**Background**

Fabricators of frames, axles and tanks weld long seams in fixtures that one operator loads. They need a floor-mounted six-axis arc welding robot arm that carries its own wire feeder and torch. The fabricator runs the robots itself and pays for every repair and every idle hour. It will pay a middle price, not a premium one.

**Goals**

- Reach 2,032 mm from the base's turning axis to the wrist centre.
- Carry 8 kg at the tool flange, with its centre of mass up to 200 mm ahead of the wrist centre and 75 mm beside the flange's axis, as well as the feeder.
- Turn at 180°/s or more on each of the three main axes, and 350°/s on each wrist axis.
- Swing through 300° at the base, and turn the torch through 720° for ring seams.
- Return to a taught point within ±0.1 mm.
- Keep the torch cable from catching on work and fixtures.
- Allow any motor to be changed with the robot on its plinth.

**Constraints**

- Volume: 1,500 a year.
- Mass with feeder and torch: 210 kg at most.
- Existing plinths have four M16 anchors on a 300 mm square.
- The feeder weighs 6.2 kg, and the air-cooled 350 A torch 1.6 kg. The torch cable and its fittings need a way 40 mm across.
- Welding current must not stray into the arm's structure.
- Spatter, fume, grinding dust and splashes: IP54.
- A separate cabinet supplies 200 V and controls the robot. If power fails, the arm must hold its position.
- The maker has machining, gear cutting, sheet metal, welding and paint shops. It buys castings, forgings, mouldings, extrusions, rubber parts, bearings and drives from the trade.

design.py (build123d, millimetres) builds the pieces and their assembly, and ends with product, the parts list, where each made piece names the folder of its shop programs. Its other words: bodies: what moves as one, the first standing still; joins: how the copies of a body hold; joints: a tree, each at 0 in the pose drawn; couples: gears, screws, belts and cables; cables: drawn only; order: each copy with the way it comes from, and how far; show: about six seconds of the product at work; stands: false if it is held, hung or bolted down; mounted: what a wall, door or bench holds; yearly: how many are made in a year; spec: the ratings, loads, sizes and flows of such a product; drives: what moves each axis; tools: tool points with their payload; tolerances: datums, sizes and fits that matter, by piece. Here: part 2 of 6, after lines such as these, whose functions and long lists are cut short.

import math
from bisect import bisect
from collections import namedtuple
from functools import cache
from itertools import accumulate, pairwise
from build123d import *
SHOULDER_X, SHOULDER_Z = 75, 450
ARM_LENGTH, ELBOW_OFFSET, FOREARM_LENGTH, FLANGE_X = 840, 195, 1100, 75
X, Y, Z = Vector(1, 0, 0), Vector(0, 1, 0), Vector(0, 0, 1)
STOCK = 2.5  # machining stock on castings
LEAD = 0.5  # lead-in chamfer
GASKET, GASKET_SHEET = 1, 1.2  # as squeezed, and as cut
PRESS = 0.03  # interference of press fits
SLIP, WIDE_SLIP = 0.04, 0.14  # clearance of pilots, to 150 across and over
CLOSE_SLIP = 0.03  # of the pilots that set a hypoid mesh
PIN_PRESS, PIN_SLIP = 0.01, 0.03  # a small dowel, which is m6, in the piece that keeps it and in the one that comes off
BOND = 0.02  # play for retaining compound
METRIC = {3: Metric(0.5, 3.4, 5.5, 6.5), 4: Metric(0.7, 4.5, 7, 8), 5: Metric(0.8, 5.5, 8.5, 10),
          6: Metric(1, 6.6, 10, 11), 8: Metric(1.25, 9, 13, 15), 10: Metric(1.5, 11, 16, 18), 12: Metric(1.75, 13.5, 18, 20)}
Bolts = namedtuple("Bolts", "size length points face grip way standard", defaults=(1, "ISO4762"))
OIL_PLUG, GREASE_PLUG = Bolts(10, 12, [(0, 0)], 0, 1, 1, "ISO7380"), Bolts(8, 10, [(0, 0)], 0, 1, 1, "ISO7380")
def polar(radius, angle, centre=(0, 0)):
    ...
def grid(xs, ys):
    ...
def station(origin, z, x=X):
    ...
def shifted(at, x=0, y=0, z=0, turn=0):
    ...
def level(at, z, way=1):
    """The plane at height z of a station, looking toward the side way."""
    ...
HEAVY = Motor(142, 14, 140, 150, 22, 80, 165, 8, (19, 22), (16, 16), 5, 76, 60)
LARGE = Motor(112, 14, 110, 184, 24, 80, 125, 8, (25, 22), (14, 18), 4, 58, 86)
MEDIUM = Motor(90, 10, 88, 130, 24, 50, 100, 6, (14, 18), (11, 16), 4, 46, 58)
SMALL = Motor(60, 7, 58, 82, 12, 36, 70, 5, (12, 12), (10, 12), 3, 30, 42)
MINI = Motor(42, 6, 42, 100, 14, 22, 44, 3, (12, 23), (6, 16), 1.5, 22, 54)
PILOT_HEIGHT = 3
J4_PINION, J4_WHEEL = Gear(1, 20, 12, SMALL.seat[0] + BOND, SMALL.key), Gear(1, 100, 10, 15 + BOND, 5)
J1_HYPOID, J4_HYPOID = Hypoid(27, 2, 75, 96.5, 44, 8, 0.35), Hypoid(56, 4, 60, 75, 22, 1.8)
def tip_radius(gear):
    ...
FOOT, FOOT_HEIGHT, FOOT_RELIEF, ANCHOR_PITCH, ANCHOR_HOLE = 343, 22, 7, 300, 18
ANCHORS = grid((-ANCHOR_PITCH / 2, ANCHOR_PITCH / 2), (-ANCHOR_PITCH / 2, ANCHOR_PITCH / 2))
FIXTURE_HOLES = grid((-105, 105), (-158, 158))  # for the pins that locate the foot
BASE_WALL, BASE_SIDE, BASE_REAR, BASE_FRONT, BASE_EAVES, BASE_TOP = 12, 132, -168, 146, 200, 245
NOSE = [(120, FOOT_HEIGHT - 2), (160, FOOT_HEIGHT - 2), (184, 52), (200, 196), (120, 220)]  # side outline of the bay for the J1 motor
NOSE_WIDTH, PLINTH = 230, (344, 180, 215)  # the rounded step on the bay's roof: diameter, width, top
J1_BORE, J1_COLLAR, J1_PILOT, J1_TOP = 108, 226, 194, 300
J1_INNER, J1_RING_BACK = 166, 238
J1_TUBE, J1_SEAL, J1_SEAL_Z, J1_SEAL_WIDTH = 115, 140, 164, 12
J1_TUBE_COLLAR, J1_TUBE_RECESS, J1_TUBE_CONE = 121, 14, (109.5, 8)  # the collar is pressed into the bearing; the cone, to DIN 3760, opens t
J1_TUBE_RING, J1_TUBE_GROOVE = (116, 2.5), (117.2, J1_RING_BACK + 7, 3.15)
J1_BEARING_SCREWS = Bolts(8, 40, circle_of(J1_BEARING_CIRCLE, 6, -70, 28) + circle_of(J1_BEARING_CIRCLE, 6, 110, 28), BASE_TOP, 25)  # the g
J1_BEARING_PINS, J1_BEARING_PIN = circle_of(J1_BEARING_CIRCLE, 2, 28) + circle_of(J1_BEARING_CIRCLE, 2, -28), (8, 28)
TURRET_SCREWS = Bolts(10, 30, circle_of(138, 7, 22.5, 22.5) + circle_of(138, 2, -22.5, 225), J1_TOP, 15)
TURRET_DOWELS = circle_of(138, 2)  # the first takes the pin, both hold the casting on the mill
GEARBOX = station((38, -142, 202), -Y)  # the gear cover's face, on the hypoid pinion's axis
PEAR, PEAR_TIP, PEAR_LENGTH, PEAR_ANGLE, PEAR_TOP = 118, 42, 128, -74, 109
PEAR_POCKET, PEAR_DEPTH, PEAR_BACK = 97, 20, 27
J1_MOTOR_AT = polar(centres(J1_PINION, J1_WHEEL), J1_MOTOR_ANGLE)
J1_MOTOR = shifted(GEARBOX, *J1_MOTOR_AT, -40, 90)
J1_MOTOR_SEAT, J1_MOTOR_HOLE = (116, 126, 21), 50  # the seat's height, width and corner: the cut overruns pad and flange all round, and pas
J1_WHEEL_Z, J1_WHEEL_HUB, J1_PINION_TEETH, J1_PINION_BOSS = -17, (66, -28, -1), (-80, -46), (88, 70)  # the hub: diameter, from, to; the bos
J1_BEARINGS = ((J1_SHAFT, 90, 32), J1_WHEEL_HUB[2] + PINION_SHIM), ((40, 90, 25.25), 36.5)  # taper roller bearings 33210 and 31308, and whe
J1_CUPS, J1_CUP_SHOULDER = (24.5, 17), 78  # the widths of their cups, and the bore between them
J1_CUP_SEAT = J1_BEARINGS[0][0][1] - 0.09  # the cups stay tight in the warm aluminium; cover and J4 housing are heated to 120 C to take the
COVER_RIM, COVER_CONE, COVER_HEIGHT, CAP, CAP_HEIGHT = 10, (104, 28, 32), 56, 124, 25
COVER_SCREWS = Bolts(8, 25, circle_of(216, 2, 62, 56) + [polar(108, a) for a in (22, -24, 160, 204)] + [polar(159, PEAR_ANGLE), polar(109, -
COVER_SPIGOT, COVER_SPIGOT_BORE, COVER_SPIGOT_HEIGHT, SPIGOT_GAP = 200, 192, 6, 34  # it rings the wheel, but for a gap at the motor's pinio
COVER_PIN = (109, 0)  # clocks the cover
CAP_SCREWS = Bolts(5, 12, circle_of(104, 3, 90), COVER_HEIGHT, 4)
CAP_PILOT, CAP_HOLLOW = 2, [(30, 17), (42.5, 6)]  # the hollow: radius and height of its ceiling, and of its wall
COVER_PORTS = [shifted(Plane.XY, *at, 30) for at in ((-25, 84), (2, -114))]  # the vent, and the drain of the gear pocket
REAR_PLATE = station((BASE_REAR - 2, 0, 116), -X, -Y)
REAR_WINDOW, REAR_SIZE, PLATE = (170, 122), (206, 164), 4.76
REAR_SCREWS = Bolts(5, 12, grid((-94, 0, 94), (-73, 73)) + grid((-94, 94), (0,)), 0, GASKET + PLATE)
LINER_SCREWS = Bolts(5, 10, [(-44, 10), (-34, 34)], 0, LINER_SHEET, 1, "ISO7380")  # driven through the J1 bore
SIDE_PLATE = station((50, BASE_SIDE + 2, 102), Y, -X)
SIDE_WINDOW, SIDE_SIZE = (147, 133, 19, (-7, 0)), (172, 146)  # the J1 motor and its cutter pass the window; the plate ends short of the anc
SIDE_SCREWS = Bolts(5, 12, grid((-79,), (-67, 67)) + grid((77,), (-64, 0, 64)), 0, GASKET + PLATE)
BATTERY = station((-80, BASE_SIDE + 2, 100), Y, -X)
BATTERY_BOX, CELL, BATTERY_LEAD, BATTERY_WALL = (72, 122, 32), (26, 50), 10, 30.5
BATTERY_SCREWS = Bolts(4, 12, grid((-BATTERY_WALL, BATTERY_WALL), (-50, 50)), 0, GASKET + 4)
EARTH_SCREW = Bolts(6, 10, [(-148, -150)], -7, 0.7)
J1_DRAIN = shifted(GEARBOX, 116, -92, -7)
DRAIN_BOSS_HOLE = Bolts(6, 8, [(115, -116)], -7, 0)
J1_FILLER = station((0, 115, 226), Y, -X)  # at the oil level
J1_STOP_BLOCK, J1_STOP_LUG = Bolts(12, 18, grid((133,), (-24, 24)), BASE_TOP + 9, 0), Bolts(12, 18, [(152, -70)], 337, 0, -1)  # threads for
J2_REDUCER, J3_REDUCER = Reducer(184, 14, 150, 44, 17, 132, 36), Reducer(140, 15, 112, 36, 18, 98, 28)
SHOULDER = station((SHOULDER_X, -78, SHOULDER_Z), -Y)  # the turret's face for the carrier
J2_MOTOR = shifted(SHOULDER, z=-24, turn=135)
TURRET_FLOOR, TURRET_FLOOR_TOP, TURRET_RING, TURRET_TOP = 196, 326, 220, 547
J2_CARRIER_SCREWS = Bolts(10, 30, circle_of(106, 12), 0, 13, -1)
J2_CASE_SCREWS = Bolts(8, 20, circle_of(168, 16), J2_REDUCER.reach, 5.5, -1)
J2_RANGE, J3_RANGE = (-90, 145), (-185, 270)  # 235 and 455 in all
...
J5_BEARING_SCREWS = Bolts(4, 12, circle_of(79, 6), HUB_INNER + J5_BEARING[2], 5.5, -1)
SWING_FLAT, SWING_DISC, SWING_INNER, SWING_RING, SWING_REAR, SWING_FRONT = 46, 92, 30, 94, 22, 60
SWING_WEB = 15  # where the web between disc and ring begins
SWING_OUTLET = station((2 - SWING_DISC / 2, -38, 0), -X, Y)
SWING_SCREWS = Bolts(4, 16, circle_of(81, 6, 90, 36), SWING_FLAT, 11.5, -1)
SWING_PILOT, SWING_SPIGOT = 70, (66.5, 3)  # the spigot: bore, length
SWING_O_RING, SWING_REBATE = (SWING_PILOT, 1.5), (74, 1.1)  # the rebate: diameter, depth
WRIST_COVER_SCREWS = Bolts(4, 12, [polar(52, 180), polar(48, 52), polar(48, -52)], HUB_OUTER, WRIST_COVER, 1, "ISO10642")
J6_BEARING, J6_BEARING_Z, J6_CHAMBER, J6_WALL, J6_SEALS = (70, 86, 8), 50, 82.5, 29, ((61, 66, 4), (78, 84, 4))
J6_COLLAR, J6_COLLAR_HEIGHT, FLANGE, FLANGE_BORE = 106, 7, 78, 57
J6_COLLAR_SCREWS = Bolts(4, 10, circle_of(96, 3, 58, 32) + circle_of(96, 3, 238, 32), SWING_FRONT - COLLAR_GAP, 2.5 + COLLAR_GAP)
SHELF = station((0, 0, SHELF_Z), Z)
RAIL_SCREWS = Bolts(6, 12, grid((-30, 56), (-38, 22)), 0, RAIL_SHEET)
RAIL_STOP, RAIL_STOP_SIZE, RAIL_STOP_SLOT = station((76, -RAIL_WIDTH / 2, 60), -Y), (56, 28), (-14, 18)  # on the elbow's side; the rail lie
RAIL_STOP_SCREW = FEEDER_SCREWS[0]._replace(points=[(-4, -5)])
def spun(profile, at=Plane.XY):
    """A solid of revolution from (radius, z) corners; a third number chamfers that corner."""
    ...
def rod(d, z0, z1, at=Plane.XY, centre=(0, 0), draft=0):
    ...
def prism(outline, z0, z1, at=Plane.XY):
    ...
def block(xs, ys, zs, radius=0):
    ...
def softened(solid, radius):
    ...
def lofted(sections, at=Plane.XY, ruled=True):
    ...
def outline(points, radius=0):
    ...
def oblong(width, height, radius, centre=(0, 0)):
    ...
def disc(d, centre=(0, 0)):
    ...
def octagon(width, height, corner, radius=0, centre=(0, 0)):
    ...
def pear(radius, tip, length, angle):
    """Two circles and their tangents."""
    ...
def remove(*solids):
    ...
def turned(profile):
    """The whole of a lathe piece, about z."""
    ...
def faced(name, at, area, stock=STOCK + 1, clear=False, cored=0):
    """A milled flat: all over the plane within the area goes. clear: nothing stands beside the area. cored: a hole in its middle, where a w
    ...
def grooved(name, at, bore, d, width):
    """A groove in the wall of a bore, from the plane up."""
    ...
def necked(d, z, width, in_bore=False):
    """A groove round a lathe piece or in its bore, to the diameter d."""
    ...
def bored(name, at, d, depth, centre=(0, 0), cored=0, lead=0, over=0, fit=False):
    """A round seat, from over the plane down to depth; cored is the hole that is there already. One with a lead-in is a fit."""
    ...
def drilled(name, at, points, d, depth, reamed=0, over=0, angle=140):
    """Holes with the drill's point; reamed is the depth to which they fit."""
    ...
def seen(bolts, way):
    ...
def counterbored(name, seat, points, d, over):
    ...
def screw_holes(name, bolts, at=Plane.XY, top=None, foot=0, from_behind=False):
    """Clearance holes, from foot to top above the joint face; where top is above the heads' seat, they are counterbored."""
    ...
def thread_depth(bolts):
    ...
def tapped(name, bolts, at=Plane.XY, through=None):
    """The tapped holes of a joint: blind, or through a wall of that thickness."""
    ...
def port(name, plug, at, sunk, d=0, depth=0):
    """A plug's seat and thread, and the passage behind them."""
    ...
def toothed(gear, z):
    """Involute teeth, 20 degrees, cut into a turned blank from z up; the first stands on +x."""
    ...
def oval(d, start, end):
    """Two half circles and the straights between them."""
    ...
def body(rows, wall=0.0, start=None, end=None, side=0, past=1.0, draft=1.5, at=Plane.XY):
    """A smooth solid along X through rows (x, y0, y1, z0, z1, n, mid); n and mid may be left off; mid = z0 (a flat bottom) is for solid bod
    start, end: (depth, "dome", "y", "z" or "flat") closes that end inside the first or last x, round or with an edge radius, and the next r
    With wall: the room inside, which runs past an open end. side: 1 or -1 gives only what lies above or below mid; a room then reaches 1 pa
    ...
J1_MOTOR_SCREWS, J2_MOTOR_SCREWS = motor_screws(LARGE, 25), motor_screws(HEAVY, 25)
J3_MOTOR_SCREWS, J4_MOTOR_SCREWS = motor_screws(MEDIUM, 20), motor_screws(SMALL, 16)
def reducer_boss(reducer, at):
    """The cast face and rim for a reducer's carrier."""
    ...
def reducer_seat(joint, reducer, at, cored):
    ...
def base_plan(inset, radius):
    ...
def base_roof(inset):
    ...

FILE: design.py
@cache
def base_body():
    with BuildPart() as casting:
        with BuildSketch(Plane.XY.offset(FOOT_RELIEF)):
            RectangleRounded(FOOT, FOOT, 14)
        extrude(amount=FOOT_HEIGHT - FOOT_RELIEF)
        with BuildSketch(Plane.XY.offset(-STOCK)):  # pads at the corners and between them
            with GridLocations(FOOT - 56, FOOT - 56, 2, 2):
                RectangleRounded(56, 56, 14)
            with PolarLocations(FOOT / 2 - 16, 4):
                RectangleRounded(32, 56, 6)
        extrude(amount=FOOT_RELIEF + STOCK)
        add(prism(base_plan(0, 8), FOOT_HEIGHT, BASE_EAVES))
        add(base_roof(0))
        add(softened(prism(outline(NOSE), -NOSE_WIDTH / 2, NOSE_WIDTH / 2, Plane.XZ), 4))
        add(rod(J1_COLLAR + 4, BASE_EAVES, BASE_TOP + STOCK))
        add(rod(J1_PINION_BOSS[0], -40, 0, GEARBOX))
        add(prism(disc(PLINTH[0]) & oblong(100, PLINTH[1], 0, (170, 0)), BASE_EAVES, PLINTH[2]))
        add(block((90, 152), (-42, 42), (BASE_EAVES, J1_STOP_BLOCK.face + STOCK), 5))  # block for the optional J1 stop
        add(prism(pear(PEAR, PEAR_TIP, PEAR_LENGTH, PEAR_ANGLE) & oblong(400, 400, 0, (0, PEAR_TOP - 200)), -PEAR_BACK, STOCK, GEARBOX))
        add(prism(outline([(88, -160), (108, -160), (130, -118), (130, -76), (88, -76)], 6), -PEAR_BACK - 5, GEARBOX.to_local_coords(J1_DRAIN.origin).Z + STOCK, GEARBOX))
        add(prism(oblong(24, 28, 4, EARTH_SCREW.points[0]), -16, EARTH_SCREW.face + STOCK, GEARBOX))
        add(prism(oblong(*REAR_SIZE, 8), -8, STOCK, REAR_PLATE))
        add(prism(oblong(*SIDE_SIZE, 6), -8, STOCK, SIDE_PLATE))
        add(prism(oblong(*BATTERY_BOX[:2], 5), -8, STOCK, BATTERY))
    return casting.part


def spigot_ring(inside, outside):
    return (disc(outside) - disc(inside) - disc(SPIGOT_GAP, J1_MOTOR_AT)).face()


@cache
def base_room():
    with BuildPart() as core:
        add(prism(base_plan(BASE_WALL, 8), FOOT_RELIEF + BASE_WALL, BASE_EAVES - BASE_WALL / 2))
        add(base_roof(BASE_WALL))
        bay = outline([(110, 32), (153, 32), (172, 57), (187, 187), (110, 207)], 6)
        add(prism(bay, BASE_WALL - NOSE_WIDTH / 2, NOSE_WIDTH / 2 - BASE_WALL, Plane.XZ))
        remove(spun([(0, J1_SEAL_Z - 2), (107, J1_SEAL_Z - 2, 6), (107, 205), (116, 214), (116, 260), (0, 260)]))  # wall of the oil chamber
        remove(prism(pear(PEAR_POCKET + 10, 34, PEAR_LENGTH, PEAR_ANGLE), -PEAR_DEPTH - 9, 5, GEARBOX), rod(J1_PINION_BOSS[0], -39, 0, GEARBOX), rod(J1_PINION_BOSS[1], -80, 0, GEARBOX))
        remove(prism(oblong(90, 36, 12, (-29, 0)), -30, 0, J1_DRAIN))
        remove(prism(oblong(LARGE.flange + 9, LARGE.flange, 12, (4.5, 0)), 1, 40, J1_MOTOR), prism(oblong(LARGE.flange, LARGE.flange, 12), -STOCK, 1, J1_MOTOR))
        remove(*[rod(18, -18, 0, REAR_PLATE, p) for p in REAR_SCREWS.points])
        remove(*[rod(18, -18, 0, SIDE_PLATE, p) for p in SIDE_SCREWS.points], *[rod(16, -17, 0, BATTERY, p) for p in BATTERY_SCREWS.points])
        add(spun([(0, 150), (J1_SEAL / 2 - STOCK, 150), (J1_SEAL / 2 - STOCK, J1_SEAL_Z + J1_SEAL_WIDTH), (J1_PILOT / 2 + 1, J1_SEAL_Z + J1_SEAL_WIDTH, 2),
                  (J1_PILOT / 2 + 1, J1_RING_BACK - 6), (J1_PILOT / 2 - STOCK, J1_RING_BACK - 2.5), (J1_PILOT / 2 - STOCK, 262), (0, 262)]))
        add(prism(pear(PEAR_POCKET, 20, PEAR_LENGTH, PEAR_ANGLE), -PEAR_DEPTH, 5, GEARBOX))
        remove(prism(spigot_ring(COVER_SPIGOT - 4, COVER_SPIGOT + 16), -10, 6, GEARBOX))  # carries the cover's pilot across the pocket
        hub, end, way = J1_WHEEL_HUB[0] / 2 + 3, J1_WHEEL_HUB[1] - 3, J1_HYPOID.head / 2 + 3.5
        add([spun([(0, -85), (way, -85), (way, J1_PINION_TEETH[1]), (hub - 4, end), (hub, end), (hub, -5), (0, -5)], GEARBOX), rod(J1_MOTOR_HOLE, -5, 25, J1_MOTOR)])
        add(prism(oblong(84, 20, 6, (-34, 0)), -22, -10, J1_DRAIN))  # way from the gear pocket to the drain
        add([prism(oblong(*REAR_WINDOW, 10), -20, 5, REAR_PLATE), prism(oblong(*SIDE_WINDOW), -20, 5, SIDE_PLATE)])
    return core.part


def make_base():
    with BuildPart() as base:
        add(base_body())
        remove(base_room())
        under, top = level(Plane.XY, 0, -1), level(Plane.XY, BASE_TOP)
        faced("foot pads", under, oblong(FOOT + 2, FOOT + 2, 0), clear=True)
        drilled("anchor holes for M16", under, ANCHORS, ANCHOR_HOLE, FOOT_HEIGHT + 0.5)
        drilled("locating holes", under, FIXTURE_HOLES, 8, FOOT_HEIGHT + 2, reamed=FOOT_HEIGHT + 1)
        tapped("liner screws", LINER_SCREWS._replace(face=FOOT_RELIEF, way=-1), through=BASE_WALL)
        bored("face for the J1 bearing", top, J1_COLLAR + 1, 0, cored=J1_PILOT - 10, over=12)
        bored("pilot of the J1 bearing", top, J1_PILOT, 13, cored=J1_PILOT - 2 * STOCK, lead=1)
        bored("seat of the J1 seal", level(Plane.XY, J1_SEAL_Z + J1_SEAL_WIDTH), J1_SEAL, J1_SEAL_WIDTH, cored=J1_SEAL - 2 * STOCK, lead=1)
        tapped("J1 bearing screws", J1_BEARING_SCREWS._replace(points=J1_BEARING_SCREWS.points[1:]))
        tapped("J1 bearing screw over the pinion", J1_BEARING_SCREWS._replace(points=J1_BEARING_SCREWS.points[:1]), through=19)
        drilled("J1 bearing pins", top, J1_BEARING_PINS, J1_BEARING_PIN[0], J1_BEARING_PIN[1] / 2 + 1)
        faced("block for the J1 stop", level(Plane.XY, J1_STOP_BLOCK.face), oblong(70, 96, 8, (125, 0)))
        tapped("J1 stop", J1_STOP_BLOCK)
        faced("face for the gear cover", GEARBOX, oblong(2 * PEAR + 4, 282, 0, (0, -29)), clear=True)
        tapped("gear cover screws", COVER_SCREWS, GEARBOX)
        bored("pilot of the gear cover", GEARBOX, COVER_SPIGOT, COVER_SPIGOT_HEIGHT + 0.5, cored=2 * PEAR_POCKET, lead=1)
        drilled("gear cover pin", GEARBOX, [COVER_PIN], 6 - PIN_PRESS, 10, reamed=8.5)
        port("oil drain", OIL_PLUG, J1_DRAIN, STOCK + 1)
        bored("seat on the drain's boss", level(GEARBOX, DRAIN_BOSS_HOLE.face), 12, 0, DRAIN_BOSS_HOLE.points[0], over=STOCK + 1)
        tapped("hole in the drain's boss", DRAIN_BOSS_HOLE, GEARBOX)
        bored("seat of the earth screw", level(GEARBOX, EARTH_SCREW.face), 20, 0, EARTH_SCREW.points[0], over=STOCK + 1)
        tapped("earth screw", EARTH_SCREW, GEARBOX)
        motor = level(J1_MOTOR, 0, -1)
        faced("face for the J1 motor", motor, oblong(*J1_MOTOR_SEAT), cored=J1_MOTOR_HOLE)
        bored("pilot of the J1 motor", motor, LARGE.pilot, PILOT_HEIGHT + 1, cored=J1_MOTOR_HOLE, lead=LEAD)
        tapped("J1 motor screws", J1_MOTOR_SCREWS, J1_MOTOR)
        faced("face for the access plate and battery box", SIDE_PLATE, oblong(294, SIDE_SIZE[1] + 1, 5, (39, 0)))
        tapped("access plate screws", SIDE_SCREWS, SIDE_PLATE)
        tapped("battery box screws", BATTERY_SCREWS, BATTERY)
        drilled("battery lead", BATTERY, [(0, 0)], BATTERY_LEAD, BASE_WALL + 4)
        port("oil filler", OIL_PLUG, J1_FILLER, 13, 8.5, 30)
        faced("face for the connector plate", REAR_PLATE, oblong(REAR_SIZE[0] + 2, REAR_SIZE[1] + 2, 8))
        tapped("connector plate screws", REAR_SCREWS, REAR_PLATE)
    return base.part


@cache
def gear_cover_body():
    with BuildPart() as casting:
        add(lofted([(-STOCK, pear(PEAR, PEAR_TIP, PEAR_LENGTH, PEAR_ANGLE)), (COVER_RIM, pear(PEAR - 1, PEAR_TIP - 1, PEAR_LENGTH, PEAR_ANGLE)),
                    (COVER_CONE[2], pear(*COVER_CONE[:2], PEAR_LENGTH - 8, PEAR_ANGLE)), (COVER_HEIGHT + STOCK, pear(CAP / 2 - 1, CAP / 2 - 8, 8, PEAR_ANGLE))]))
        remove(prism(outline([(PEAR_TOP, -5), (PEAR_TOP - 1, 20), (CAP / 2 + 2, COVER_HEIGHT + 2), (CAP / 2 + 2, 70), (140, 70), (140, -5)]), -130, 130, Plane.YZ))
        add(rod(COVER_SPIGOT + 2 * STOCK, -STOCK, -STOCK - COVER_SPIGOT_HEIGHT, draft=2))
    return casting.part


@cache
def gear_cover_room():
    with BuildPart() as core:  # the hollow round the bearing boss, with ribs
        add(lofted([(-30, pear(PEAR_POCKET - 2, 18, PEAR_LENGTH, PEAR_ANGLE)), (-STOCK, pear(PEAR_POCKET, 20, PEAR_LENGTH, PEAR_ANGLE)), (14, pear(PEAR_POCKET - 3, 18, PEAR_LENGTH - 2, PEAR_ANGLE)),
                    (26, pear(PEAR_POCKET - 9, 14, PEAR_LENGTH - 10, PEAR_ANGLE)), (40, pear(68, 44, 26, PEAR_ANGLE))]))
        remove(Solid.make_cone(J1_BEARINGS[0][0][1] / 2 + 7, J1_BEARINGS[0][0][1] / 2 + 10, 45, Plane.XY.offset(0.5)))
        remove(*[prism(outline([(-3, 2), (3, 2), (5, 45), (-5, 45)]), 0, 110, Plane.XZ.rotated((0, 0, a))) for a in (76, 156, 236, 316)])
        remove(*[rod(24, -18, 15, at) for at in COVER_PORTS], prism(spigot_ring(COVER_SPIGOT_BORE - 2 * STOCK, COVER_SPIGOT + 2 * STOCK + 1), -STOCK - COVER_SPIGOT_HEIGHT, 6))
        add(rod(J1_BEARINGS[0][0][1] - 6, -5, J1_BEARINGS[0][1] + 14, draft=5))
    return core.part


def make_gear_cover():
    (first, first_z), (_, second_z) = J1_BEARINGS
    with BuildPart() as cover:
        add(gear_cover_body())
        remove(gear_cover_room())
        inside, outside = level(Plane.XY, 0, -1), level(Plane.XY, COVER_HEIGHT)
        spigot = level(Plane.XY, -COVER_SPIGOT_HEIGHT, -1)
        faced("end of the spigot", spigot, disc(COVER_SPIGOT + 8), clear=True)
        faced("joint face and spigot", inside, pear(PEAR + 4, PEAR_TIP + 4, PEAR_LENGTH, -PEAR_ANGLE) - disc(COVER_SPIGOT - CLOSE_SLIP), COVER_SPIGOT_HEIGHT)
        bored("room for the wheel", spigot, COVER_SPIGOT_BORE, COVER_SPIGOT_HEIGHT - 0.5, cored=COVER_SPIGOT_BORE - 2 * STOCK)
        bored("seat of the inner bearing", level(Plane.XY, 0.5, -1), J1_CUP_SEAT, first_z + first[2] - 0.5, lead=LEAD)
        bored("shoulder", level(Plane.XY, first_z + first[2], -1), J1_CUP_SHOULDER, second_z - first_z - first[2] + 1)
        drilled("pin", inside, [COVER_PIN], 6 + PIN_SLIP, 10, reamed=8.5)
        drilled("rim screws", inside, seen(COVER_SCREWS, -1), METRIC[COVER_SCREWS.size].clear, 30)
        faced("face for the cap", outside, oblong(CAP + 20, CAP + 30, 0, (0, -6)), clear=True)
        bored("seat of the outer bearing and the cap", outside, J1_CUP_SEAT, COVER_HEIGHT - second_z, lead=LEAD)
        for name, points in (("upper and lower rim screws", COVER_SCREWS.points[:2] + COVER_SCREWS.points[6:]), ("side rim screws", COVER_SCREWS.points[2:6])):
            counterbored(name, level(Plane.XY, COVER_SCREWS.grip), points, METRIC[COVER_SCREWS.size].counterbore, 26)
        tapped("cap screws", CAP_SCREWS)
        for at in COVER_PORTS:
            port("oil plug", OIL_PLUG, at, 20, 8.5, 26)
    return cover.part


def sector(inner, outer, start, end):
    """Between two angles, measured from straight up toward the front."""
    return outline([polar(r, 90 - a) for r, a in ((inner, start), (outer, start), (outer - 4, end), (inner, end))], 3)


COWL, COWL_WALL, COWL_FLOOR = [(-18, 112, 100), (-80, 111, 99), (-145, 103, 84)], 9, -112  # along J2: place, radius, toe


def cowl(wall):
    """The shield in front of the J2 motor, or with a wall the room in it."""
    sections = []
    for k, (z, radius, toe) in enumerate(COWL):
        r, floor = radius - wall, COWL_FLOOR + wall
        with BuildSketch() as section:
            with BuildLine():
                ThreePointArc(polar(r, 110), polar(r, 50), polar(r, -6))
                FilletPolyline(polar(r, -6), (toe - wall, floor), (polar(r, 110)[0], floor), radius=18 - wall)
                Line((polar(r, 110)[0], floor), polar(r, 110))
            make_face()
        sections.append((z - 4 * bool(wall) * (k != 1), section.face()))
    return lofted(sections, SHOULDER, ruled=False)


def cowl_side():
    with BuildSketch() as side:
        with BuildLine():
            Spline((-54, 552), (-28, 508), (6, 462), (38, 412), (56, 370))
            Polyline((56, 370), (56, 330), (-62, 330), (-62, 552), (-54, 552))
        make_face()
    return side.face()

@cache
def turret_body():
    ring, spare = TURRET_RING / 2, math.degrees(math.asin(BUFFER / 2 / BUFFER_RADIUS)) + 1
    with BuildPart() as casting:
        add(spun([(0, J1_TOP - 3 - STOCK), (92, J1_TOP - 3 - STOCK), (TURRET_FLOOR / 2, 312), (TURRET_FLOOR / 2, TURRET_FLOOR_TOP, 3), (0, TURRET_FLOOR_TOP)]))
        add(lofted([(320, outline([(-34, -84), (84, -84), (104, -40), (96, 30), (50, 60), (-40, 0)], 12)), (346, outline([(-34, -88), (120, -88), (160, -40), (140, 44), (60, 70), (-40, 0)], 12))]))  # chin
        add(spun([(0, -22), (ring + 3, -22), (ring, 10, 2), (J2_REDUCER.flange / 2 + 4, 10), (J2_REDUCER.flange / 2 + 3, -2), (0, -2)], SHOULDER))  # wall and lip
        add(prism(outline([(-140, -132), (0, -132), (0, 0), (-60, 88), (-143, -2)], 10), -22, -8, SHOULDER))  # buttress
        with BuildPart():  # cowl round the motor
            add(cowl(0))
            add(prism(cowl_side(), SHOULDER_X - 10, 220, Plane.YZ), mode=Mode.INTERSECT)
        remove(cowl(COWL_WALL))
        remove(prism(disc(162) & oblong(200, 200, 0, (0, 44)), TURRET_FLOOR_TOP, 400))  # well for the J1 screws
        remove(block((0, 200), (-120, 0), (TURRET_TOP + 3, 600)), block((20, 116), (36, 120), (334, 420), 6))
        add(block((SHOULDER_X - 38, SHOULDER_X + 54), (-89, -55), (TURRET_TOP - 2, TURRET_PAD + STOCK), 2))  # pad for the front lifting eye
        add(block((SHOULDER_X - 24, SHOULDER_X + 50), (SHOULDER.origin.Y, -70), (TURRET_PAD - 22, TURRET_TOP)))  # metal round the threads under it
        add(rod(28, J1_TOP + 3, LIFTING_EYES[1].face + STOCK, centre=LIFTING_EYES[1].points[0]))  # boss for the rear one
        add(reducer_boss(J2_REDUCER, SHOULDER))
        add(prism(octagon(HEAVY.flange + 2, HEAVY.flange + 2, 9), -STOCK, 5, J2_MOTOR))
        for stop, way in ((J2_RANGE[0] + BUFFER_ANGLE - spare, -1), (J2_RANGE[1] + BUFFER_ANGLE + spare, 1)):  # J2 stops
            add(prism(sector(ring - 8, BUFFER_RADIUS + 14, stop, stop + 14 * way), -21, 9, SHOULDER))
        add(block((132, 174), (-88, -52), (334, 372), 3))  # lug for the optional J1 stop
        add(prism(outline([(-122, -56), (-80, -56), (-80, 38), (-122, 38)], 6), 334, 350))  # rear lug
        add(prism(outline([(-118, 336), (-88, 316), (-84, 316), (-84, 336)]), -34, 52, Plane.XZ))
        add(prism(oblong(HAT + 22, 26, 4), -26, STOCK, TURRET_BRACKET))
        add(prism(oblong(CLAMP[0] + 4, CLAMP[1] + 4, 4), -14, STOCK, TURRET_CLAMP))
        remove(rod(J1_BORE - 2 * STOCK, 280, 350), rod(HEAVY.pilot - 30, -30, 5, SHOULDER))
    return casting.part


PAD_HOLES = Bolts(5, 8, grid((SHOULDER_X - 30, SHOULDER_X + 16), (-69,)), TURRET_PAD, 0)
LUG_HOLES = Bolts(8, 12, grid((-110,), (-38, -9, 20)), 350, 0)
COWL_HOLE, COWL_SEAT = Bolts(5, 8, [(0, 0)], 0, 0), station((176, 2, 367), X, Y)


def make_turret():
    with BuildPart() as turret:
        add(turret_body())
        under, motor = level(Plane.XY, J1_TOP - 3, -1), level(J2_MOTOR, 0, -1)
        faced("underside", under, disc(190), clear=True)
        bored("pilot of the J1 bearing", under, J1_INNER, 3, cored=J1_BORE - 2 * STOCK, lead=LEAD)
        bored("J1 bore", level(Plane.XY, J1_TOP, -1), J1_BORE, TURRET_FLOOR_TOP - J1_TOP + 0.5, cored=J1_BORE - 2 * STOCK)
        drilled("J1 dowels", level(Plane.XY, J1_TOP, -1), TURRET_DOWELS, 8 + PIN_SLIP, TURRET_FLOOR_TOP - J1_TOP + 2, reamed=TURRET_FLOOR_TOP - J1_TOP + 1)
        screw_holes("J1 screws", TURRET_SCREWS, top=TURRET_FLOOR_TOP - J1_TOP + 1)
        faced("seat of the J2 oil drain", J2_DRAIN, oblong(40, 40, 8, (8, 8)), 13)
        tapped("J2 oil drain", OIL_PLUG, J2_DRAIN)
        drilled("passage of the J2 oil drain", J2_DRAIN, OIL_PLUG.points, 6.8, SHOULDER_Z + J2_OIL_WAY[1] - J2_DRAIN.origin.Z + 2)
        bored("lug for the J1 stop", level(Plane.XY, J1_STOP_LUG.face, -1), 28, 0, seen(J1_STOP_LUG, -1)[0], over=6)
        tapped("J1 stop", J1_STOP_LUG)
        faced("top pad", level(Plane.XY, TURRET_PAD), oblong(100, 42, 8, (SHOULDER_X + 8, -72)))
        bored("seat of the rear lifting eye", level(Plane.XY, LIFTING_EYES[1].face), 32, 0, LIFTING_EYES[1].points[0], over=STOCK + 1)
        for eye in LIFTING_EYES:
            tapped("lifting eye", eye)
        tapped("top pad", PAD_HOLES)
        tapped("J2 oil filler", OIL_PLUG, J2_FILLER)
        drilled("passage of the J2 oil filler", J2_FILLER, OIL_PLUG.points, 8.5, 80)
        tapped("transport lug", LUG_HOLES)
        reducer_seat("J2", J2_REDUCER, SHOULDER, HEAVY.pilot - 30)
        drilled("oil way to the drain", SHOULDER, [J2_OIL_WAY], 6, 10)
        faced("face for the cable bracket", TURRET_BRACKET, oblong(HAT + 28, HAT_WIDTH + 20, 5, (0, -8)))
        tapped("cable bracket screws", HAT_SCREWS, TURRET_BRACKET)
        faced("face for the J2 motor", motor, octagon(HEAVY.flange + 4, HEAVY.flange + 4, 8, 10))
        bored("pilot of the J2 motor", motor, HEAVY.pilot, PILOT_HEIGHT + 1, cored=HEAVY.pilot - 30, lead=LEAD)
        screw_holes("J2 reducer screws", J2_CARRIER_SCREWS, SHOULDER, top=24)
        tapped("J2 motor screws", J2_MOTOR_SCREWS, J2_MOTOR)
        faced("face for the cable clamp", TURRET_CLAMP, oblong(CLAMP[0] + 6, CLAMP[1] + 6, 5))
        tapped("cable clamp screws", CLAMP_SCREWS, TURRET_CLAMP)
        bored("seat on the cowl", COWL_SEAT, 10, 0, over=5)
        tapped("hole in the cowl", COWL_HOLE, COWL_SEAT, through=COWL_WALL)
    return turret.part


ARM_ENDS = dict(start=(96, "z"), end=(72, "z"), at=ARM_AXES)
ARM_HUBS = ((ARM_J2, J2_REDUCER, J2_CASE_SCREWS), (ARM_J3, J3_REDUCER, J3_CASE_SCREWS))
BUFFER_SEAT = level(shifted(ARM_J2, *polar(BUFFER_RADIUS, 90 - BUFFER_ANGLE)), BUFFER_FACE, -1)
BUFFER_DEPTH = BUFFER_PIN[1] - BUFFER_HEIGHT
CORE_PLUGS = station((0, CORE_HOLE_Y, 0), Y, X * -1)


@cache
def arm_body():
    with BuildPart() as casting:
        add(body(ARM_ROWS, **ARM_ENDS))
        for hub, reducer, _ in ARM_HUBS:
            add(rod(reducer.flange + 1, ARM_PARTING + hub.origin.Y - 0.5, reducer.reach - STOCK, hub, draft=1.5))
        add(softened(rod(60, 62, 83, ARM_J3, draft=25), 4))  # boss on J3
        add(lofted([(80, outline([(-36, -60), (56, -62), (52, -16), (6, -14)], 8)), (111, outline([(-18, -48), (42, -52), (36, -36), (8, -38)], 3))], ARM_J2))  # lug for the transport stay
        add([rod(20, STOCK, -34, at, p, draft=-14) for at in ARM_BRACKETS for p in HAT_SCREWS.points])
        add(rod(BUFFER_BOSS, -ARM_PARTING - BUFFER_SEAT.origin.Y, STOCK, BUFFER_SEAT, draft=6))
        add([rod(CORE_HOLE + 16, -20, STOCK, CORE_PLUGS, (-x, z), draft=8) for x, z in ARM_CORE_HOLES])
        add([rod(26, -12, STOCK, CORE_PLUGS, at, draft=15) for at in ARM_PADS.points])
        add(softened(rod(22, 20, 38, station((0, -ARM_PARTING, 742), X, Y), draft=15), 2))  # lug under the elbow
    return casting.part


@cache
def arm_room():
    with BuildPart() as core:
        add(body(ARM_ROWS, ARM_WALL, **ARM_ENDS))
        for hub, reducer, screws in ARM_HUBS:  # a ring of metal takes the reducer's screws
            remove(rod(reducer.flange + 6, 0, reducer.reach + thread_depth(screws) + 7, hub))
            add(rod(reducer.body - 2 * STOCK, reducer.reach - STOCK, reducer.reach + reducer.depth - 4, hub))
        remove(*[rod(18, 0, -19, at, p) for at in ARM_BRACKETS for p in HAT_SCREWS.points], rod(BUFFER_BOSS - 8, 0, -BUFFER_DEPTH - 11, BUFFER_SEAT))
        remove(*[rod(16, 0, -19, CORE_PLUGS, at) for at in ARM_PADS.points])
        add([rod(CORE_HOLE - 2 * STOCK, -25, STOCK, CORE_PLUGS, (-x, z)) for x, z in ARM_CORE_HOLES])
    return core.part


def make_lower_arm():
    with BuildPart() as arm:
        add(arm_body())
        remove(arm_room())
        for joint, (hub, reducer, screws) in zip(("J2", "J3"), ARM_HUBS):
            face = level(hub, reducer.reach, -1)
            bored(f"face for the {joint} reducer", face, reducer.flange + 3, 0, cored=reducer.body - 10, over=STOCK + 3)
            bored(f"seat of the {joint} reducer", face, reducer.body, reducer.depth + 1, cored=reducer.body - 16, lead=1)
            tapped(f"{joint} reducer screws", screws, hub)
        bored("face for the J2 buffer", BUFFER_SEAT, BUFFER_BOSS, 0, over=STOCK + 1)
        drilled("J2 stop pin", BUFFER_SEAT, [(0, 0)], BUFFER_PIN[0] - PRESS, BUFFER_DEPTH + 1, reamed=BUFFER_DEPTH)
        for x, z in ARM_CORE_HOLES:
            bored("face for a core plug", CORE_PLUGS, CORE_HOLE + 14, 0, (-x, z), over=STOCK + 1)
            bored("core hole", CORE_PLUGS, CORE_HOLE, 16, (-x, z), cored=CORE_HOLE - 2 * STOCK, lead=LEAD)
        for at in ARM_PADS.points:
            bored("pad for a cable", CORE_PLUGS, 24, 0, at, over=STOCK + 1)
        tapped("pads for cables", ARM_PADS, CORE_PLUGS)
        for at in ARM_BRACKETS:
            for p in HAT_SCREWS.points:
                bored("boss for a cable bracket", at, 26, 0, p, over=STOCK + 1)
            tapped("cable bracket screws", HAT_SCREWS, at)
    return arm.part


def j4_plate_outline(inset=0):
    return oblong(J4_PLATE_SIZE[0] - 2 * inset, J4_PLATE_SIZE[1] - 2 * inset, 9 - inset, J4_PLATE_MIDDLE)


RISE = Vector(WEB_KNEE[0] - WEB_TOE[0], 0, WEB_KNEE[1] - WEB_TOE[1]).normalized()
SLANT = station((WEB_TOE[0], 0, WEB_TOE[1]), Y.cross(RISE), RISE)  # the web's front face
HARNESS_SLOT = (142, 44, 10, (88, 30))  # length, width, corner and middle; the breakout passes it
FEEDER_PAD = Bolts(6, 10, [(147, 69), (130, 51), (96, -4), (83, 28)], -WEB_OUTER + 4, 2)


@cache
def elbow_body():
    with BuildPart() as casting:
        with BuildSketch(Plane.XZ.offset(-60)) as side:  # web
            add(outline(WEB))
            fillet([v for v in side.vertices() if v.X > 100 and v.Y < 50], 16)
        extrude(amount=60 - WEB_OUTER)
        fillet([e for e in casting.edges().group_by(Axis.Y)[0] if e.center().X > 10 and e.center().Z < 100 and not 100 < e.center().X < 120 or e.center().Z < -60], 7)
        add(prism(outline([(y - 5 * (y < 0), z) for y, z in WEB_ACROSS]), -60, 250, Plane.YZ), mode=Mode.INTERSECT)
        add(body(BARREL, draft=0, at=Plane.XY.offset(ELBOW_OFFSET)))  # barrel round J4
        add(prism(disc(J3_REDUCER.flange) & oblong(200, 200, 0, (0, SHELF_Z - 100)), 36, -WEB_OUTER, Plane.XZ))
        neck = [(66, (112, 228, -60, 20)), (92, (111, 230, -63, 50)), (120, (110.5, 229, -69, 70)), (160, (110.2, 214, -81, 80))]
        add(lofted([(z, oblong(x1 - x0, y1 - y0, 16, ((x0 + x1) / 2, (y0 + y1) / 2))) for z, (x0, x1, y0, y1) in neck], ruled=False))
        add(prism(j4_plate_outline(), -62, STOCK, J4_DRIVE))
        remove(prism(oblong(200, 260, 0), STOCK, 30, J4_DRIVE))
        add(prism(outline([(-50, -56), (120, -56), (120, 44), (-40, 44), (-50, 10)], 6), SHELF_Z - 11, SHELF_Z + STOCK))  # shelf for the feeder
        add(reducer_boss(J3_REDUCER, ELBOW_J3))
        add(prism(oblong(CLAMP[0] + 4, CLAMP[1] + 4, 4), -16, STOCK, ELBOW_CLAMP))
        for ends in (FEEDER_PAD.points[:2], FEEDER_PAD.points[2:]):  # two oblong pads
            add(lofted([(55, oval(26, *ends)), (FEEDER_PAD.face, oval(18, *ends))], Plane.XZ))
    return casting.part


def loom_slot(more=0, lean=0):
    (x, y), (width, length) = LOOM_WAY, LOOM_SLOT
    return oval(width + more, (x - length / 2, y + lean), (x + length / 2, y + lean))


@cache
def elbow_room():
    with BuildPart() as core:
        add(spun([(0, 100), (J4_REAR_BORE / 2 - 3, 100), (J4_REAR_BORE / 2 - 3, J4_SEAL_Z - 6), (J4_CARRIER / 2 - 3, J4_SEAL_Z - 3),
                  (J4_CARRIER / 2 - 3, J4_WALL[0] - STOCK), (60, J4_WALL[0] - STOCK), (60, J4_WALL[1] + STOCK),
                  (J4_COLLAR / 2 - STOCK, J4_WALL[1] + STOCK), (J4_COLLAR / 2 - STOCK, 245), (0, 245)], ROLL))
        pocket = outline([(60, -56), (101, -56), (222, 44), (206, 62), (122, 62), (122, 50), (60, 50)], 6)
        add(prism(pocket, WEB_WALL, -WEB_OUTER - WEB_WALL, Plane.XZ))
        add(prism(outline([(60, -56), (66, -56), (200, 56), (196, 62), (122, 62), (122, 50), (60, 50)], 2), -44, WEB_WALL, Plane.XZ))
        add(prism(outline([(-60, -75), (64, -75), (64, 50), (-60, 50)]), -50, 36, Plane.XZ))  # room for the J3 motor
        remove(prism(octagon(MEDIUM.flange + 4, MEDIUM.flange + 4, 5), -STOCK, 10, J3_MOTOR), prism(oblong(*BREAKOUT_FOOT, 4), -10, STOCK, BREAKOUT))
        remove(*[rod(16, 46, 60, Plane.XZ, p) for p in FEEDER_PAD.points], prism(oblong(RAIL_STOP_SIZE[0] + 8, 22, 4, (0, -7)), -20, 0, RAIL_STOP))
        add(prism(oblong(*HARNESS_SLOT), -16, 5, SLANT))  # slot for the harness
        add([prism(loom_slot(), 45, 112), lofted([(112, loom_slot()), (142, loom_slot(0, -12))])])  # way for the wrist motors' leads; it leans into the bore
        add([rod(MEDIUM.pilot - 14, -40, 5, ELBOW_J3), rod(J4_WHEEL.teeth, 8, STOCK - J4_POCKET, J4_DRIVE, draft=2)])
    return core.part


def make_elbow_housing():
    with BuildPart() as elbow:
        add(elbow_body())
        remove(elbow_room())
        rear, front, motor = level(ROLL, BARREL_REAR, -1), level(ROLL, BARREL_FRONT), level(J3_MOTOR, 0, -1)
        reducer_seat("J3", J3_REDUCER, ELBOW_J3, MEDIUM.pilot - 14)
        tapped("pads for cable dress", FEEDER_PAD, Plane.XZ)
        faced("face for the rail stop", RAIL_STOP, oblong(RAIL_STOP_SIZE[0] + 2, RAIL_STOP_SIZE[1] + 2, 4), 7)
        tapped("rail stop screw", RAIL_STOP_SCREW, RAIL_STOP)
        faced("face for the J3 motor", motor, oblong(MEDIUM.flange + 6, MEDIUM.flange + 6, 8.5))
        bored("pilot of the J3 motor", motor, MEDIUM.pilot, PILOT_HEIGHT + 1, cored=MEDIUM.pilot - 14, lead=LEAD)
        screw_holes("J3 reducer screws", J3_CARRIER_SCREWS, ELBOW_J3, top=30)
        tapped("J3 motor screws", J3_MOTOR_SCREWS, J3_MOTOR)
        faced("face for the breakout", BREAKOUT, oblong(BREAKOUT_FOOT[0] + 4, BREAKOUT_FOOT[1] + 4, 5))
        tapped("breakout screws", BREAKOUT_SCREWS, BREAKOUT)
        faced("shelf", SHELF, oblong(150, 126, 8, (17, 0)))
        tapped("feeder rail screws", RAIL_SCREWS, SHELF)
        port("J4 grease outlet", GREASE_PLUG, J4_OUTLET, 9, 6.8, 24)
        faced("face for the back plate", rear, oblong(226, 216, 20, (5, 0)))
        bored("rear bore", rear, J4_REAR_BORE, J4_SEAL_Z - BARREL_REAR, cored=J4_CARRIER - 6, lead=1)
        bored("seat of the J4 seal carrier", level(ROLL, J4_SEAL_Z, -1), J4_CARRIER, J4_CARRIER_END - J4_SEAL_Z, cored=J4_CARRIER - 6, lead=1.3)
        bored("gear chamber", level(ROLL, J4_CARRIER_END, -1), J4_CARRIER - 3, J4_WALL[0] - J4_CARRIER_END, cored=118)
        grooved("groove for the circlip", level(ROLL, J4_SEAL_Z, -1), J4_REAR_BORE, J4_CIRCLIP[0], J4_CIRCLIP[2])
        tapped("back plate screws", BACK_SCREWS, ROLL)
        port("J3 grease inlet", GREASE_PLUG, J3_INLET, 6, 5, 48)
        bored("seat of the J4 bearing", front, J4_COLLAR, BARREL_FRONT - J4_WALL[1], cored=118, lead=1)
        screw_holes("J4 bearing screws", J4_BEARING_SCREWS, ROLL, from_behind=True)
        faced("face for the cable clamp", ELBOW_CLAMP, oblong(CLAMP[0] + 6, CLAMP[1] + 6, 5))
        tapped("cable clamp screws", CLAMP_SCREWS, ELBOW_CLAMP)
        port("J4 grease inlet", GREASE_PLUG, J4_INLET, 6, 6.8, 58)
        faced("face for the J4 drive", J4_DRIVE, oblong(140, J4_PLATE_SIZE[1] + 16, 0, J4_PLATE_MIDDLE), clear=True)
        bored("pocket for the J4 wheel", J4_DRIVE, J4_WHEEL.teeth + 6, J4_POCKET)
        bored("pocket for the motor pinion", J4_DRIVE, J4_PINION.teeth + 8, J4_POCKET + 2, J4_MOTOR_AT)
        bored("way to the grease port", J4_DRIVE, 14, 24, (0, 74))
        bored("way for the hypoid pinion", level(J4_DRIVE, -J4_POCKET), J4_HYPOID.head + 4, 18)
        tapped("J4 drive screws", J4_HOUSING_SCREWS, J4_DRIVE)
        drilled("J4 drive dowels", J4_DRIVE, J4_DOWELS, 5 - PIN_PRESS, 9, reamed=7.5)
    return elbow.part


@cache
def j4_housing_body():
    with BuildPart() as casting:
        add(lofted([(-2, j4_plate_outline()), (J4_PLATE + 2, j4_plate_outline(0.5))]))
        add(rod(J4_BOSS[0], J4_PLATE, J4_BOSS[1] + 2, draft=2))
    return casting.part


def make_j4_housing():
    ((_, seat, width), first), (_, second) = J4_BEARINGS
    with BuildPart() as housing:
        add(j4_housing_body())
        inside, outside, end = level(Plane.XY, 0, -1), level(Plane.XY, J4_PLATE), level(Plane.XY, J4_BOSS[1])
        faced("joint face", inside, oblong(*J4_PLATE_SIZE, 0, (0, -J4_PLATE_MIDDLE[1])), clear=True)
        bored("seat of the inner bearing", inside, J4_CUP_SEAT, first + width, lead=LEAD)
        bored("shoulder", level(Plane.XY, first + width, -1), seat - 4, second - first - width + 1)
        drilled("dowels", inside, [(x, -y) for x, y in J4_DOWELS], 5 + PIN_SLIP, 6.5, reamed=5.5)
        faced("face for motor and cover", outside, j4_plate_outline(-9) - disc(J4_BOSS[0] + 0.5))
        faced("end of the boss", end, disc(J4_BOSS[0] + 2), clear=True)
        bored("seat of the outer bearing", end, J4_CUP_SEAT, J4_BOSS[1] - second, lead=LEAD)
        bored("pilot of the motor", outside, SMALL.pilot, J4_PLATE + 0.5, J4_MOTOR_AT, lead=LEAD)
        screw_holes("housing screws", J4_HOUSING_SCREWS, top=J4_PLATE)
        tapped("motor screws", J4_MOTOR_SCREWS, J4_MOTOR_SEAT, through=J4_PLATE)
        tapped("cover screws", HOOD_SCREWS, through=J4_PLATE)
    return housing.part


def bay_outline(inset=0, radius=7):
    return outline([(x + (inset if x < 800 else -inset * (x > 900)), z - math.copysign(inset, z)) for x, z in BAY], radius)


def neck_outline():
    """The section of the forearm's end and the wrist's flange."""
    top = NECK_HEIGHT / 2
    return outline([(NECK_INNER, -top), (NECK_INNER, top), (NECK_SIDE + 7, top), (NECK_SIDE, top - 14), (NECK_SIDE, 14 - top), (NECK_SIDE + 7, -top)], 4)


def neck_face():
    return oblong(NECK_INNER - NECK_SIDE + 4, NECK_HEIGHT + 4, 0, ((NECK_INNER + NECK_SIDE) / 2, 0))


def bay_window():
    return outline([(716, -44.5), (930 - STOCK, -44.5), (930 - STOCK, 44.5), (716, 44.5)], 6)


@cache
def forearm_body():
    with BuildPart() as casting:
        add(spun([(0, J4_FACE - STOCK), (TUBE_ROOT / 2, J4_FACE - STOCK), (TUBE_ROOT / 2, 280), (TUBE / 2, 288), (TUBE / 2, TUBE_END, 8), (0, TUBE_END)], TWIST))
        rear = lambda x: outline([(x, -57), *[(px, z * 57 / 58) for px, z in BAY[1:-1]], (x, 57)], 7)
        with BuildPart():  # motor bay, blended into the tube
            add(lofted([(0, rear(640)), (45, rear(672)), (68, bay_outline(-0.5)), (STOCK - BAY_FACE, bay_outline())], Plane.XZ))
            remove(prism(outline([(TUBE_END - 30, 5), (TUBE_END, -8), (TUBE_END + 14, NECK_INNER), (1000, NECK_INNER), (1000, 5)], 0), -70, 70))
        add(prism(neck_outline(), -20, STOCK, NECK))
        add(lofted([(-8, oblong(34, 26, 10)), (STOCK, oblong(28, 20, 8))], FOREARM_PAD))
    return casting.part


@cache
def forearm_room():
    room, seat = TUBE / 2 - TUBE_WALL, TUBE_END - PIPE_SEAT
    with BuildPart() as core:
        add(spun([(0, 250), (J4_BORE / 2 + 0.5, 250), (J4_BORE / 2 + 0.5, 290), (room, 310), (room, seat - room + PIPE / 2),
                  (PIPE / 2 - STOCK, seat + STOCK), (PIPE / 2 - STOCK, TUBE_END + 20), (0, TUBE_END + 20)], TWIST))
        remove(rod(14, -15, 0, FOREARM_PAD))
        add(prism(bay_window(), -BAY_FLOOR, 90, Plane.XZ))
        add(prism(oblong(134, 80, 6, (783, 0)), 20, 60, Plane.XZ))
    return core.part

def make_forearm():
    with BuildPart() as forearm:
        add(forearm_body())
        remove(forearm_room())
        root, floor = level(TWIST, J4_FACE, -1), station((0, BAY_FLOOR - 1, 0), -Y)
        faced("root face", root, disc(TUBE + 2), clear=True)
        bored("pilot of the J4 bearing", root, J4_TUBE, 4, cored=J4_BORE - 2, lead=LEAD)
        tapped("J4 screws", FOREARM_SCREWS, TWIST)
        faced("face for the cover", level(LID, -GASKET), oblong(270, 134, 8, (814, 0)), BAY_FACE - NECK_SIDE + 1)
        faced("face for the wrist motors", floor, oblong(16, 89, 4, (WRIST_FACE + WRIST_MOTOR_FACE - 8, 0)), BAY_FLOOR - BAY_FACE)
        tapped("cover screws", LID_SCREWS, LID)
        faced("face for the wrist", NECK, neck_face(), clear=True)
        bored("seat of the cable pipe", level(TWIST, TUBE_END), PIPE + 0.1, PIPE_SEAT + 1, cored=PIPE - 2 * STOCK, over=WRIST_FACE - TUBE_END)
        faced("pocket for the wrist wheels", level(NECK, -WHEEL_POCKET[2]), oblong(*WHEEL_POCKET[:2], 10, (-(J5_SHAFT + J6_SHAFT) / 2, 0)), WHEEL_POCKET[2])
        for motor in WRIST_MOTORS:
            bored("pilot of a wrist motor", NECK, MINI.pilot, 0.5 - WRIST_MOTOR_FACE, motor, fit=True)
        screw_holes("wrist motor screws", WRIST_MOTOR_SCREWS, NECK, top=-WRIST_MOTOR_FACE)
        tapped("wrist screws", WRIST_SCREWS, NECK)
        drilled("wrist dowels", NECK, WRIST_DOWELS, 5 - PIN_PRESS, 8, reamed=6.5)
        for at, holes, d in ((FOREARM_PAD, FOREARM_PAD_HOLE, 36), (NECK_PADS, NECK_PAD_HOLES, 20)):
            for p in holes.points:
                bored("pad for a cable", at, d, 0, p, over=STOCK + 1)
            tapped("pads for cables", holes, at)
        counterbored("pipe screw", level(PIPE_STATION, PIPE_SCREW.face), PIPE_SCREW.points, METRIC[PIPE_SCREW.size].counterbore, TUBE / 2 - PIPE_SCREW.face + 1)
        tapped("pipe screw", PIPE_SCREW, PIPE_STATION, through=PIPE_SCREW.face - PIPE / 2)
        counterbored("pipe pin", level(PIPE_STATION, PIPE_SCREW.face), [PIPE_PIN_AT], PIPE_PIN[0] + 1, TUBE / 2 - PIPE_SCREW.face + 1)
        drilled("pipe pin", level(PIPE_STATION, PIPE_SCREW.face), [PIPE_PIN_AT], PIPE_PIN[0] - PIN_PRESS, PIPE_PIN[1] + 1, reamed=PIPE_PIN[1])
    return forearm.part


@cache
def lid_body():
    with BuildPart() as casting:
        add(lofted([(-GASKET - LID_STOCK, bay_outline(0.25)), (LID_HEIGHT - LID_WALL, bay_outline()), (LID_HEIGHT - 1, bay_outline(2)), (LID_HEIGHT, bay_outline(7))]))
        remove(lofted([(-3, oblong(217, 89, 5, (824, 0))), (LID_HEIGHT - LID_WALL, oblong(214, 86, 4, (824, 0)))]))
    return casting.part


def lid_stops():
    return [disc(LID_STOP, p) for p in LID_SCREWS.points]


def make_forearm_cover():
    with BuildPart() as cover:
        add(lid_body())
        faced("faces of the stops", level(Plane.XY, -GASKET, -1), oblong(256, 120, 0, (824.5, 0)), 2, clear=True)
        faced("face for the gasket", level(Plane.XY, 0, -1), (oblong(280, 146, 8, (823, 0)) - lid_stops()).face(), GASKET)
        screw_holes("cover screws", LID_SCREWS, top=LID_HEIGHT + GASKET)
    return cover.part


def hub_outline(grow=0):
    """The wrist's hub and its cover: a hexagon with rounded corners, drawn out fore and aft."""
    with BuildSketch() as sketch:
        add(outline([(-HUB_LENGTH / 2 - 8, 0), (-28, -HUB_RADIUS), (44, -HUB_RADIUS), (HUB_LENGTH / 2 + 2, 0), (44, HUB_RADIUS), (-28, HUB_RADIUS)], 30))
        if grow:
            offset(amount=grow)
    return sketch.face()


@cache
def wrist_body_blank():
    top, end, (near, far) = HUB_RADIUS - 2, FOREARM_LENGTH - WRIST_FACE - 10, SCREW_CHANNEL
    half = [(-HUB_INNER, top), (-near, top), (-near, 35), (-far, 35), (-far, top - 1), (-far - 4, top - 2), (NECK_SIDE + 1, 22)]
    with BuildPart() as casting:
        add(prism(neck_outline(), -2, WRIST_FLANGE + 2, WRIST_REAR))
        add(prism(outline(half + [(y, -z) for y, z in half[::-1]], 1.5), WRIST_FLANGE, end, WRIST_REAR))
        add(lofted([(HUB_INNER - 2, hub_outline()), (HUB_OUTER + 2, hub_outline())], BEND))
        add(lofted([(far + 1, outline([(-100, -20), (-50, -top + 1), (0, -top + 1), (0, top - 1), (-50, top - 1), (-100, 20)], 20)),
                    (HUB_OUTER - 0.5, outline([(-78, -12), (-40, -top + 2), (0, -top + 2), (0, top - 2), (-40, top - 2), (-78, 12)], 20))], BEND))
        remove(rod(J5_CHAMBER - 8, HUB_INNER - 5, HUB_OUTER + 5, BEND))
    return casting.part


def make_wrist_body():
    needle_end, ears = FRONT_NEEDLES_Z + FRONT_NEEDLES[2], EAR_SCREWS._replace(points=[(x + u, y + v) for x, y in WRIST_SHAFTS for u, v in EAR_SCREWS.points])
    with BuildPart() as wrist:
        add(wrist_body_blank())
        inner, outer, rear = level(BEND, HUB_INNER, -1), level(BEND, HUB_OUTER), level(WRIST_REAR, 0, -1)
        flange, floor, mouth = WRIST_FACE - FOREARM_LENGTH + WRIST_FLANGE, level(rear, -EAR_SCREWS.face), level(TWIST, DRIVER_MOUTH)
        faced("inner face", inner, oblong(160, 116, 7, (-6, 0)))
        for side in (1, -1):
            faced("seats of the flange screws", level(BEND, SCREW_CHANNEL[1] - 0.5, -1), oblong(16, 24, 4.8, (flange + 8, side * 44)), SCREW_CHANNEL[1] + NECK_INNER)
        faced("front of the flange", inner, oblong(16, 104, 3.2, (flange + 8, 0)), 24)
        bored("seat of the J5 bearing", inner, J5_BEARING[1], J5_BEARING[2], cored=J5_CHAMBER - 8, lead=LEAD)
        bored("gear chamber", level(inner, -J5_BEARING[2]), J5_CHAMBER, HUB_OUTER - HUB_INNER - J5_BEARING[2] + 0.5, cored=J5_CHAMBER - 8)
        tapped("J5 bearing screws", J5_BEARING_SCREWS, BEND)
        port("grease outlet", GREASE_PLUG, WRIST_OUTLET, STOCK + 1, 6.8, 16)
        faced("face for the cover", outer, hub_outline(2), clear=True)
        tapped("cover screws", WRIST_COVER_SCREWS, BEND)
        shafts = [(x, -y) for x, y in WRIST_SHAFTS]
        faced("joint face", rear, neck_face(), clear=True)
        faced("pocket for the bushes' ears", floor, oblong(37.5, 2 * WRIST_OFFSET + BUSH_EAR[1] + 6, 3.2, (6.25 - J6_SHAFT, 0)), EAR_SCREWS.face)
        for shaft in shafts:
            bored("seat of a pinion bush", floor, PINION_BUSH, BUSH_Z[1] - EAR_SCREWS.face + 0.5, shaft, lead=LEAD)
            bored("seat of a front needle bearing", rear, FRONT_NEEDLES[1] - PRESS, needle_end, shaft, fit=True)
        drilled("ways for the pinions' collars; the point leads the needle bearings in", rear, shafts, THRUST[1] + 0.5, FRONT_NEEDLES_Z - 1, angle=118)
        drilled("ways for the pinions' heads", rear, shafts, FRONT_NEEDLES[0] + 1, WRIST_PINION_TEETH[1] + 1)
        tapped("bush screws", ears, WRIST_REAR)
        screw_holes("flange screws", WRIST_SCREWS, WRIST_REAR, from_behind=True)
        drilled("dowels", rear, WRIST_DOWELS, 5 + PIN_SLIP, 8, reamed=6.5)
        for at in WRIST_SCREWS.points[2:]:
            bored("mouth of a driver hole", mouth, 12, 0, at, over=14)
        drilled("holes for a driver", mouth, WRIST_SCREWS.points[2:], DRIVER_HOLE, 2 * DRIVER_MOUTH + 6)
        port("grease inlet", GREASE_PLUG, WRIST_INLET, 8, 6.8, 23)
    return wrist.part


def collar_outline():
    return disc(J6_COLLAR) & oblong(2 * SWING_FLAT, 200, 0)


@cache
def swing_blank():
    with BuildPart() as casting:
        add(spun([(0, SWING_INNER), (SWING_DISC / 2, SWING_INNER, 1), (SWING_DISC / 2, SWING_FLAT + 2), (0, SWING_FLAT + 2)], BEND))
        add(spun([(0, SWING_REAR), (SWING_RING / 2, SWING_REAR, 5), (SWING_RING / 2, SWING_FRONT + 2), (0, SWING_FRONT + 2)], TWIST))
        add(prism(collar_outline(), SWING_FRONT - 12, SWING_FRONT + 2, TWIST))
        add(block((SWING_WEB, SWING_FRONT - 10), (-SWING_FLAT - 2, -24), (-38, 38), 3))
        add(block((40, SWING_FRONT + 2), (-SWING_FLAT - 2, -30), (-26, 26)))
        add([prism(outline([(6, -SWING_INNER - 1), (SWING_REAR + 2, -SWING_INNER - 1), (SWING_REAR + 2, -4)]), z, z + 6) for z in (-41, 35)])  # gussets
        remove(rod(FLANGE_BORE - 1, -60, 70, TWIST))
    return casting.part


def make_swing_housing():
    with BuildPart() as housing:
        add(swing_blank())
        flat, front, shoulder = level(BEND, SWING_FLAT), level(TWIST, J6_COLLAR_SCREWS.face), J6_WALL - J6_SEALS[0][2]
        faced("face for the J5 hub", flat, oblong(124, 110, 0, (8, 0)), clear=True)
        bored("rebate for the O-ring", flat, *SWING_REBATE)
        bored("pilot of the J5 hub, and pocket for the bevel gear", level(flat, -SWING_REBATE[1]), SWING_PILOT, 11 - SWING_REBATE[1], lead=0.2)
        screw_holes("J5 screws", SWING_SCREWS, BEND, top=SWING_FLAT - SWING_INNER + 1)
        faced("seat of the grease outlet", SWING_OUTLET, oblong(20, 30, 0), clear=True)
        tapped("grease outlet", GREASE_PLUG._replace(length=12), SWING_OUTLET)
        faced("face for the collar", front, disc(J6_COLLAR + 2), clear=True)
        bored("seat of the J6 bearing", front, J6_BEARING[1], J6_COLLAR_SCREWS.face - J6_BEARING_Z, cored=FLANGE_BORE - 1, lead=LEAD)
        bored("gear chamber", level(TWIST, J6_BEARING_Z), J6_CHAMBER, J6_BEARING_Z - J6_WALL, cored=FLANGE_BORE - 1)
        bored("seat of the rear seal", level(TWIST, J6_WALL), *J6_SEALS[0][1:], cored=FLANGE_BORE - 1, lead=LEAD)
        bored("bore for the flange and the torch cable", level(TWIST, shoulder), J6_SEALS[0][0] + 1, shoulder - SWING_WEB + 1, cored=FLANGE_BORE - 1)
        tapped("collar screws", J6_COLLAR_SCREWS, TWIST)
    return housing.part


# ================================================================ turned pieces
def make_gear_cover_cap():
    low, pilot, hollow = COVER_HEIGHT - CAP_PILOT, (J1_CUP_SEAT - SLIP) / 2, [(r, COVER_HEIGHT + z) for r, z in CAP_HOLLOW]
    with BuildPart() as cap:
        turned([(0, hollow[0][1]), *hollow, (hollow[1][0], low), (pilot, low, LEAD), (pilot, COVER_HEIGHT), (CAP / 2, COVER_HEIGHT),
                (CAP / 2, COVER_HEIGHT + 6), (26, COVER_HEIGHT + CAP_HEIGHT - 2), (16, COVER_HEIGHT + CAP_HEIGHT), (0, COVER_HEIGHT + CAP_HEIGHT)])
        screw_holes("cap screws", CAP_SCREWS, top=15)
    return cap.part


def make_j1_centre_tube():
    start, collar, top = J1_SEAL_Z - 4, J1_TUBE_COLLAR / 2 + PRESS, J1_RING_BACK + J1_TUBE_RECESS
    with BuildPart() as tube:  # the collar ends short of the bearing's face, clear of the shim
        turned([(J1_BORE / 2, start, 0.3), (J1_TUBE_CONE[0] / 2, start), (J1_TUBE / 2, start + J1_TUBE_CONE[1]), (J1_TUBE / 2, J1_RING_BACK + 0.5), (collar, J1_RING_BACK + 0.5),
                (collar, top, 1), (J1_BORE / 2, top, LEAD)])
        necked(*J1_TUBE_GROOVE)
    return tube.part


def spur_gear(gear, z, hub=None):
    """hub: its diameter, and where it begins and ends."""
    bore, tip, top, edge = gear.bore / 2, tip_radius(gear), z + gear.width, min(LEAD, 0.6 * gear.module)
    d, start, end = hub or (0, z, top)
    with BuildPart() as wheel:
        turned([(bore, start, edge), *[(d / 2, start), (d / 2, z)] * (start < z), (tip, z), (tip, top), *[(d / 2, top), (d / 2, end)] * (end > top), (bore, end, edge)])
        toothed(gear, z)
    return wheel.part


def cross_pin(motor):
    """The plane from which the pin of a plug-in pinion goes through the motor's shaft."""
    return station((0, motor.collar[0] / 2, motor.collar[1] - motor.seat[1] / 2), Y)


def shank(motor):
    return motor.seat[0] - BOND
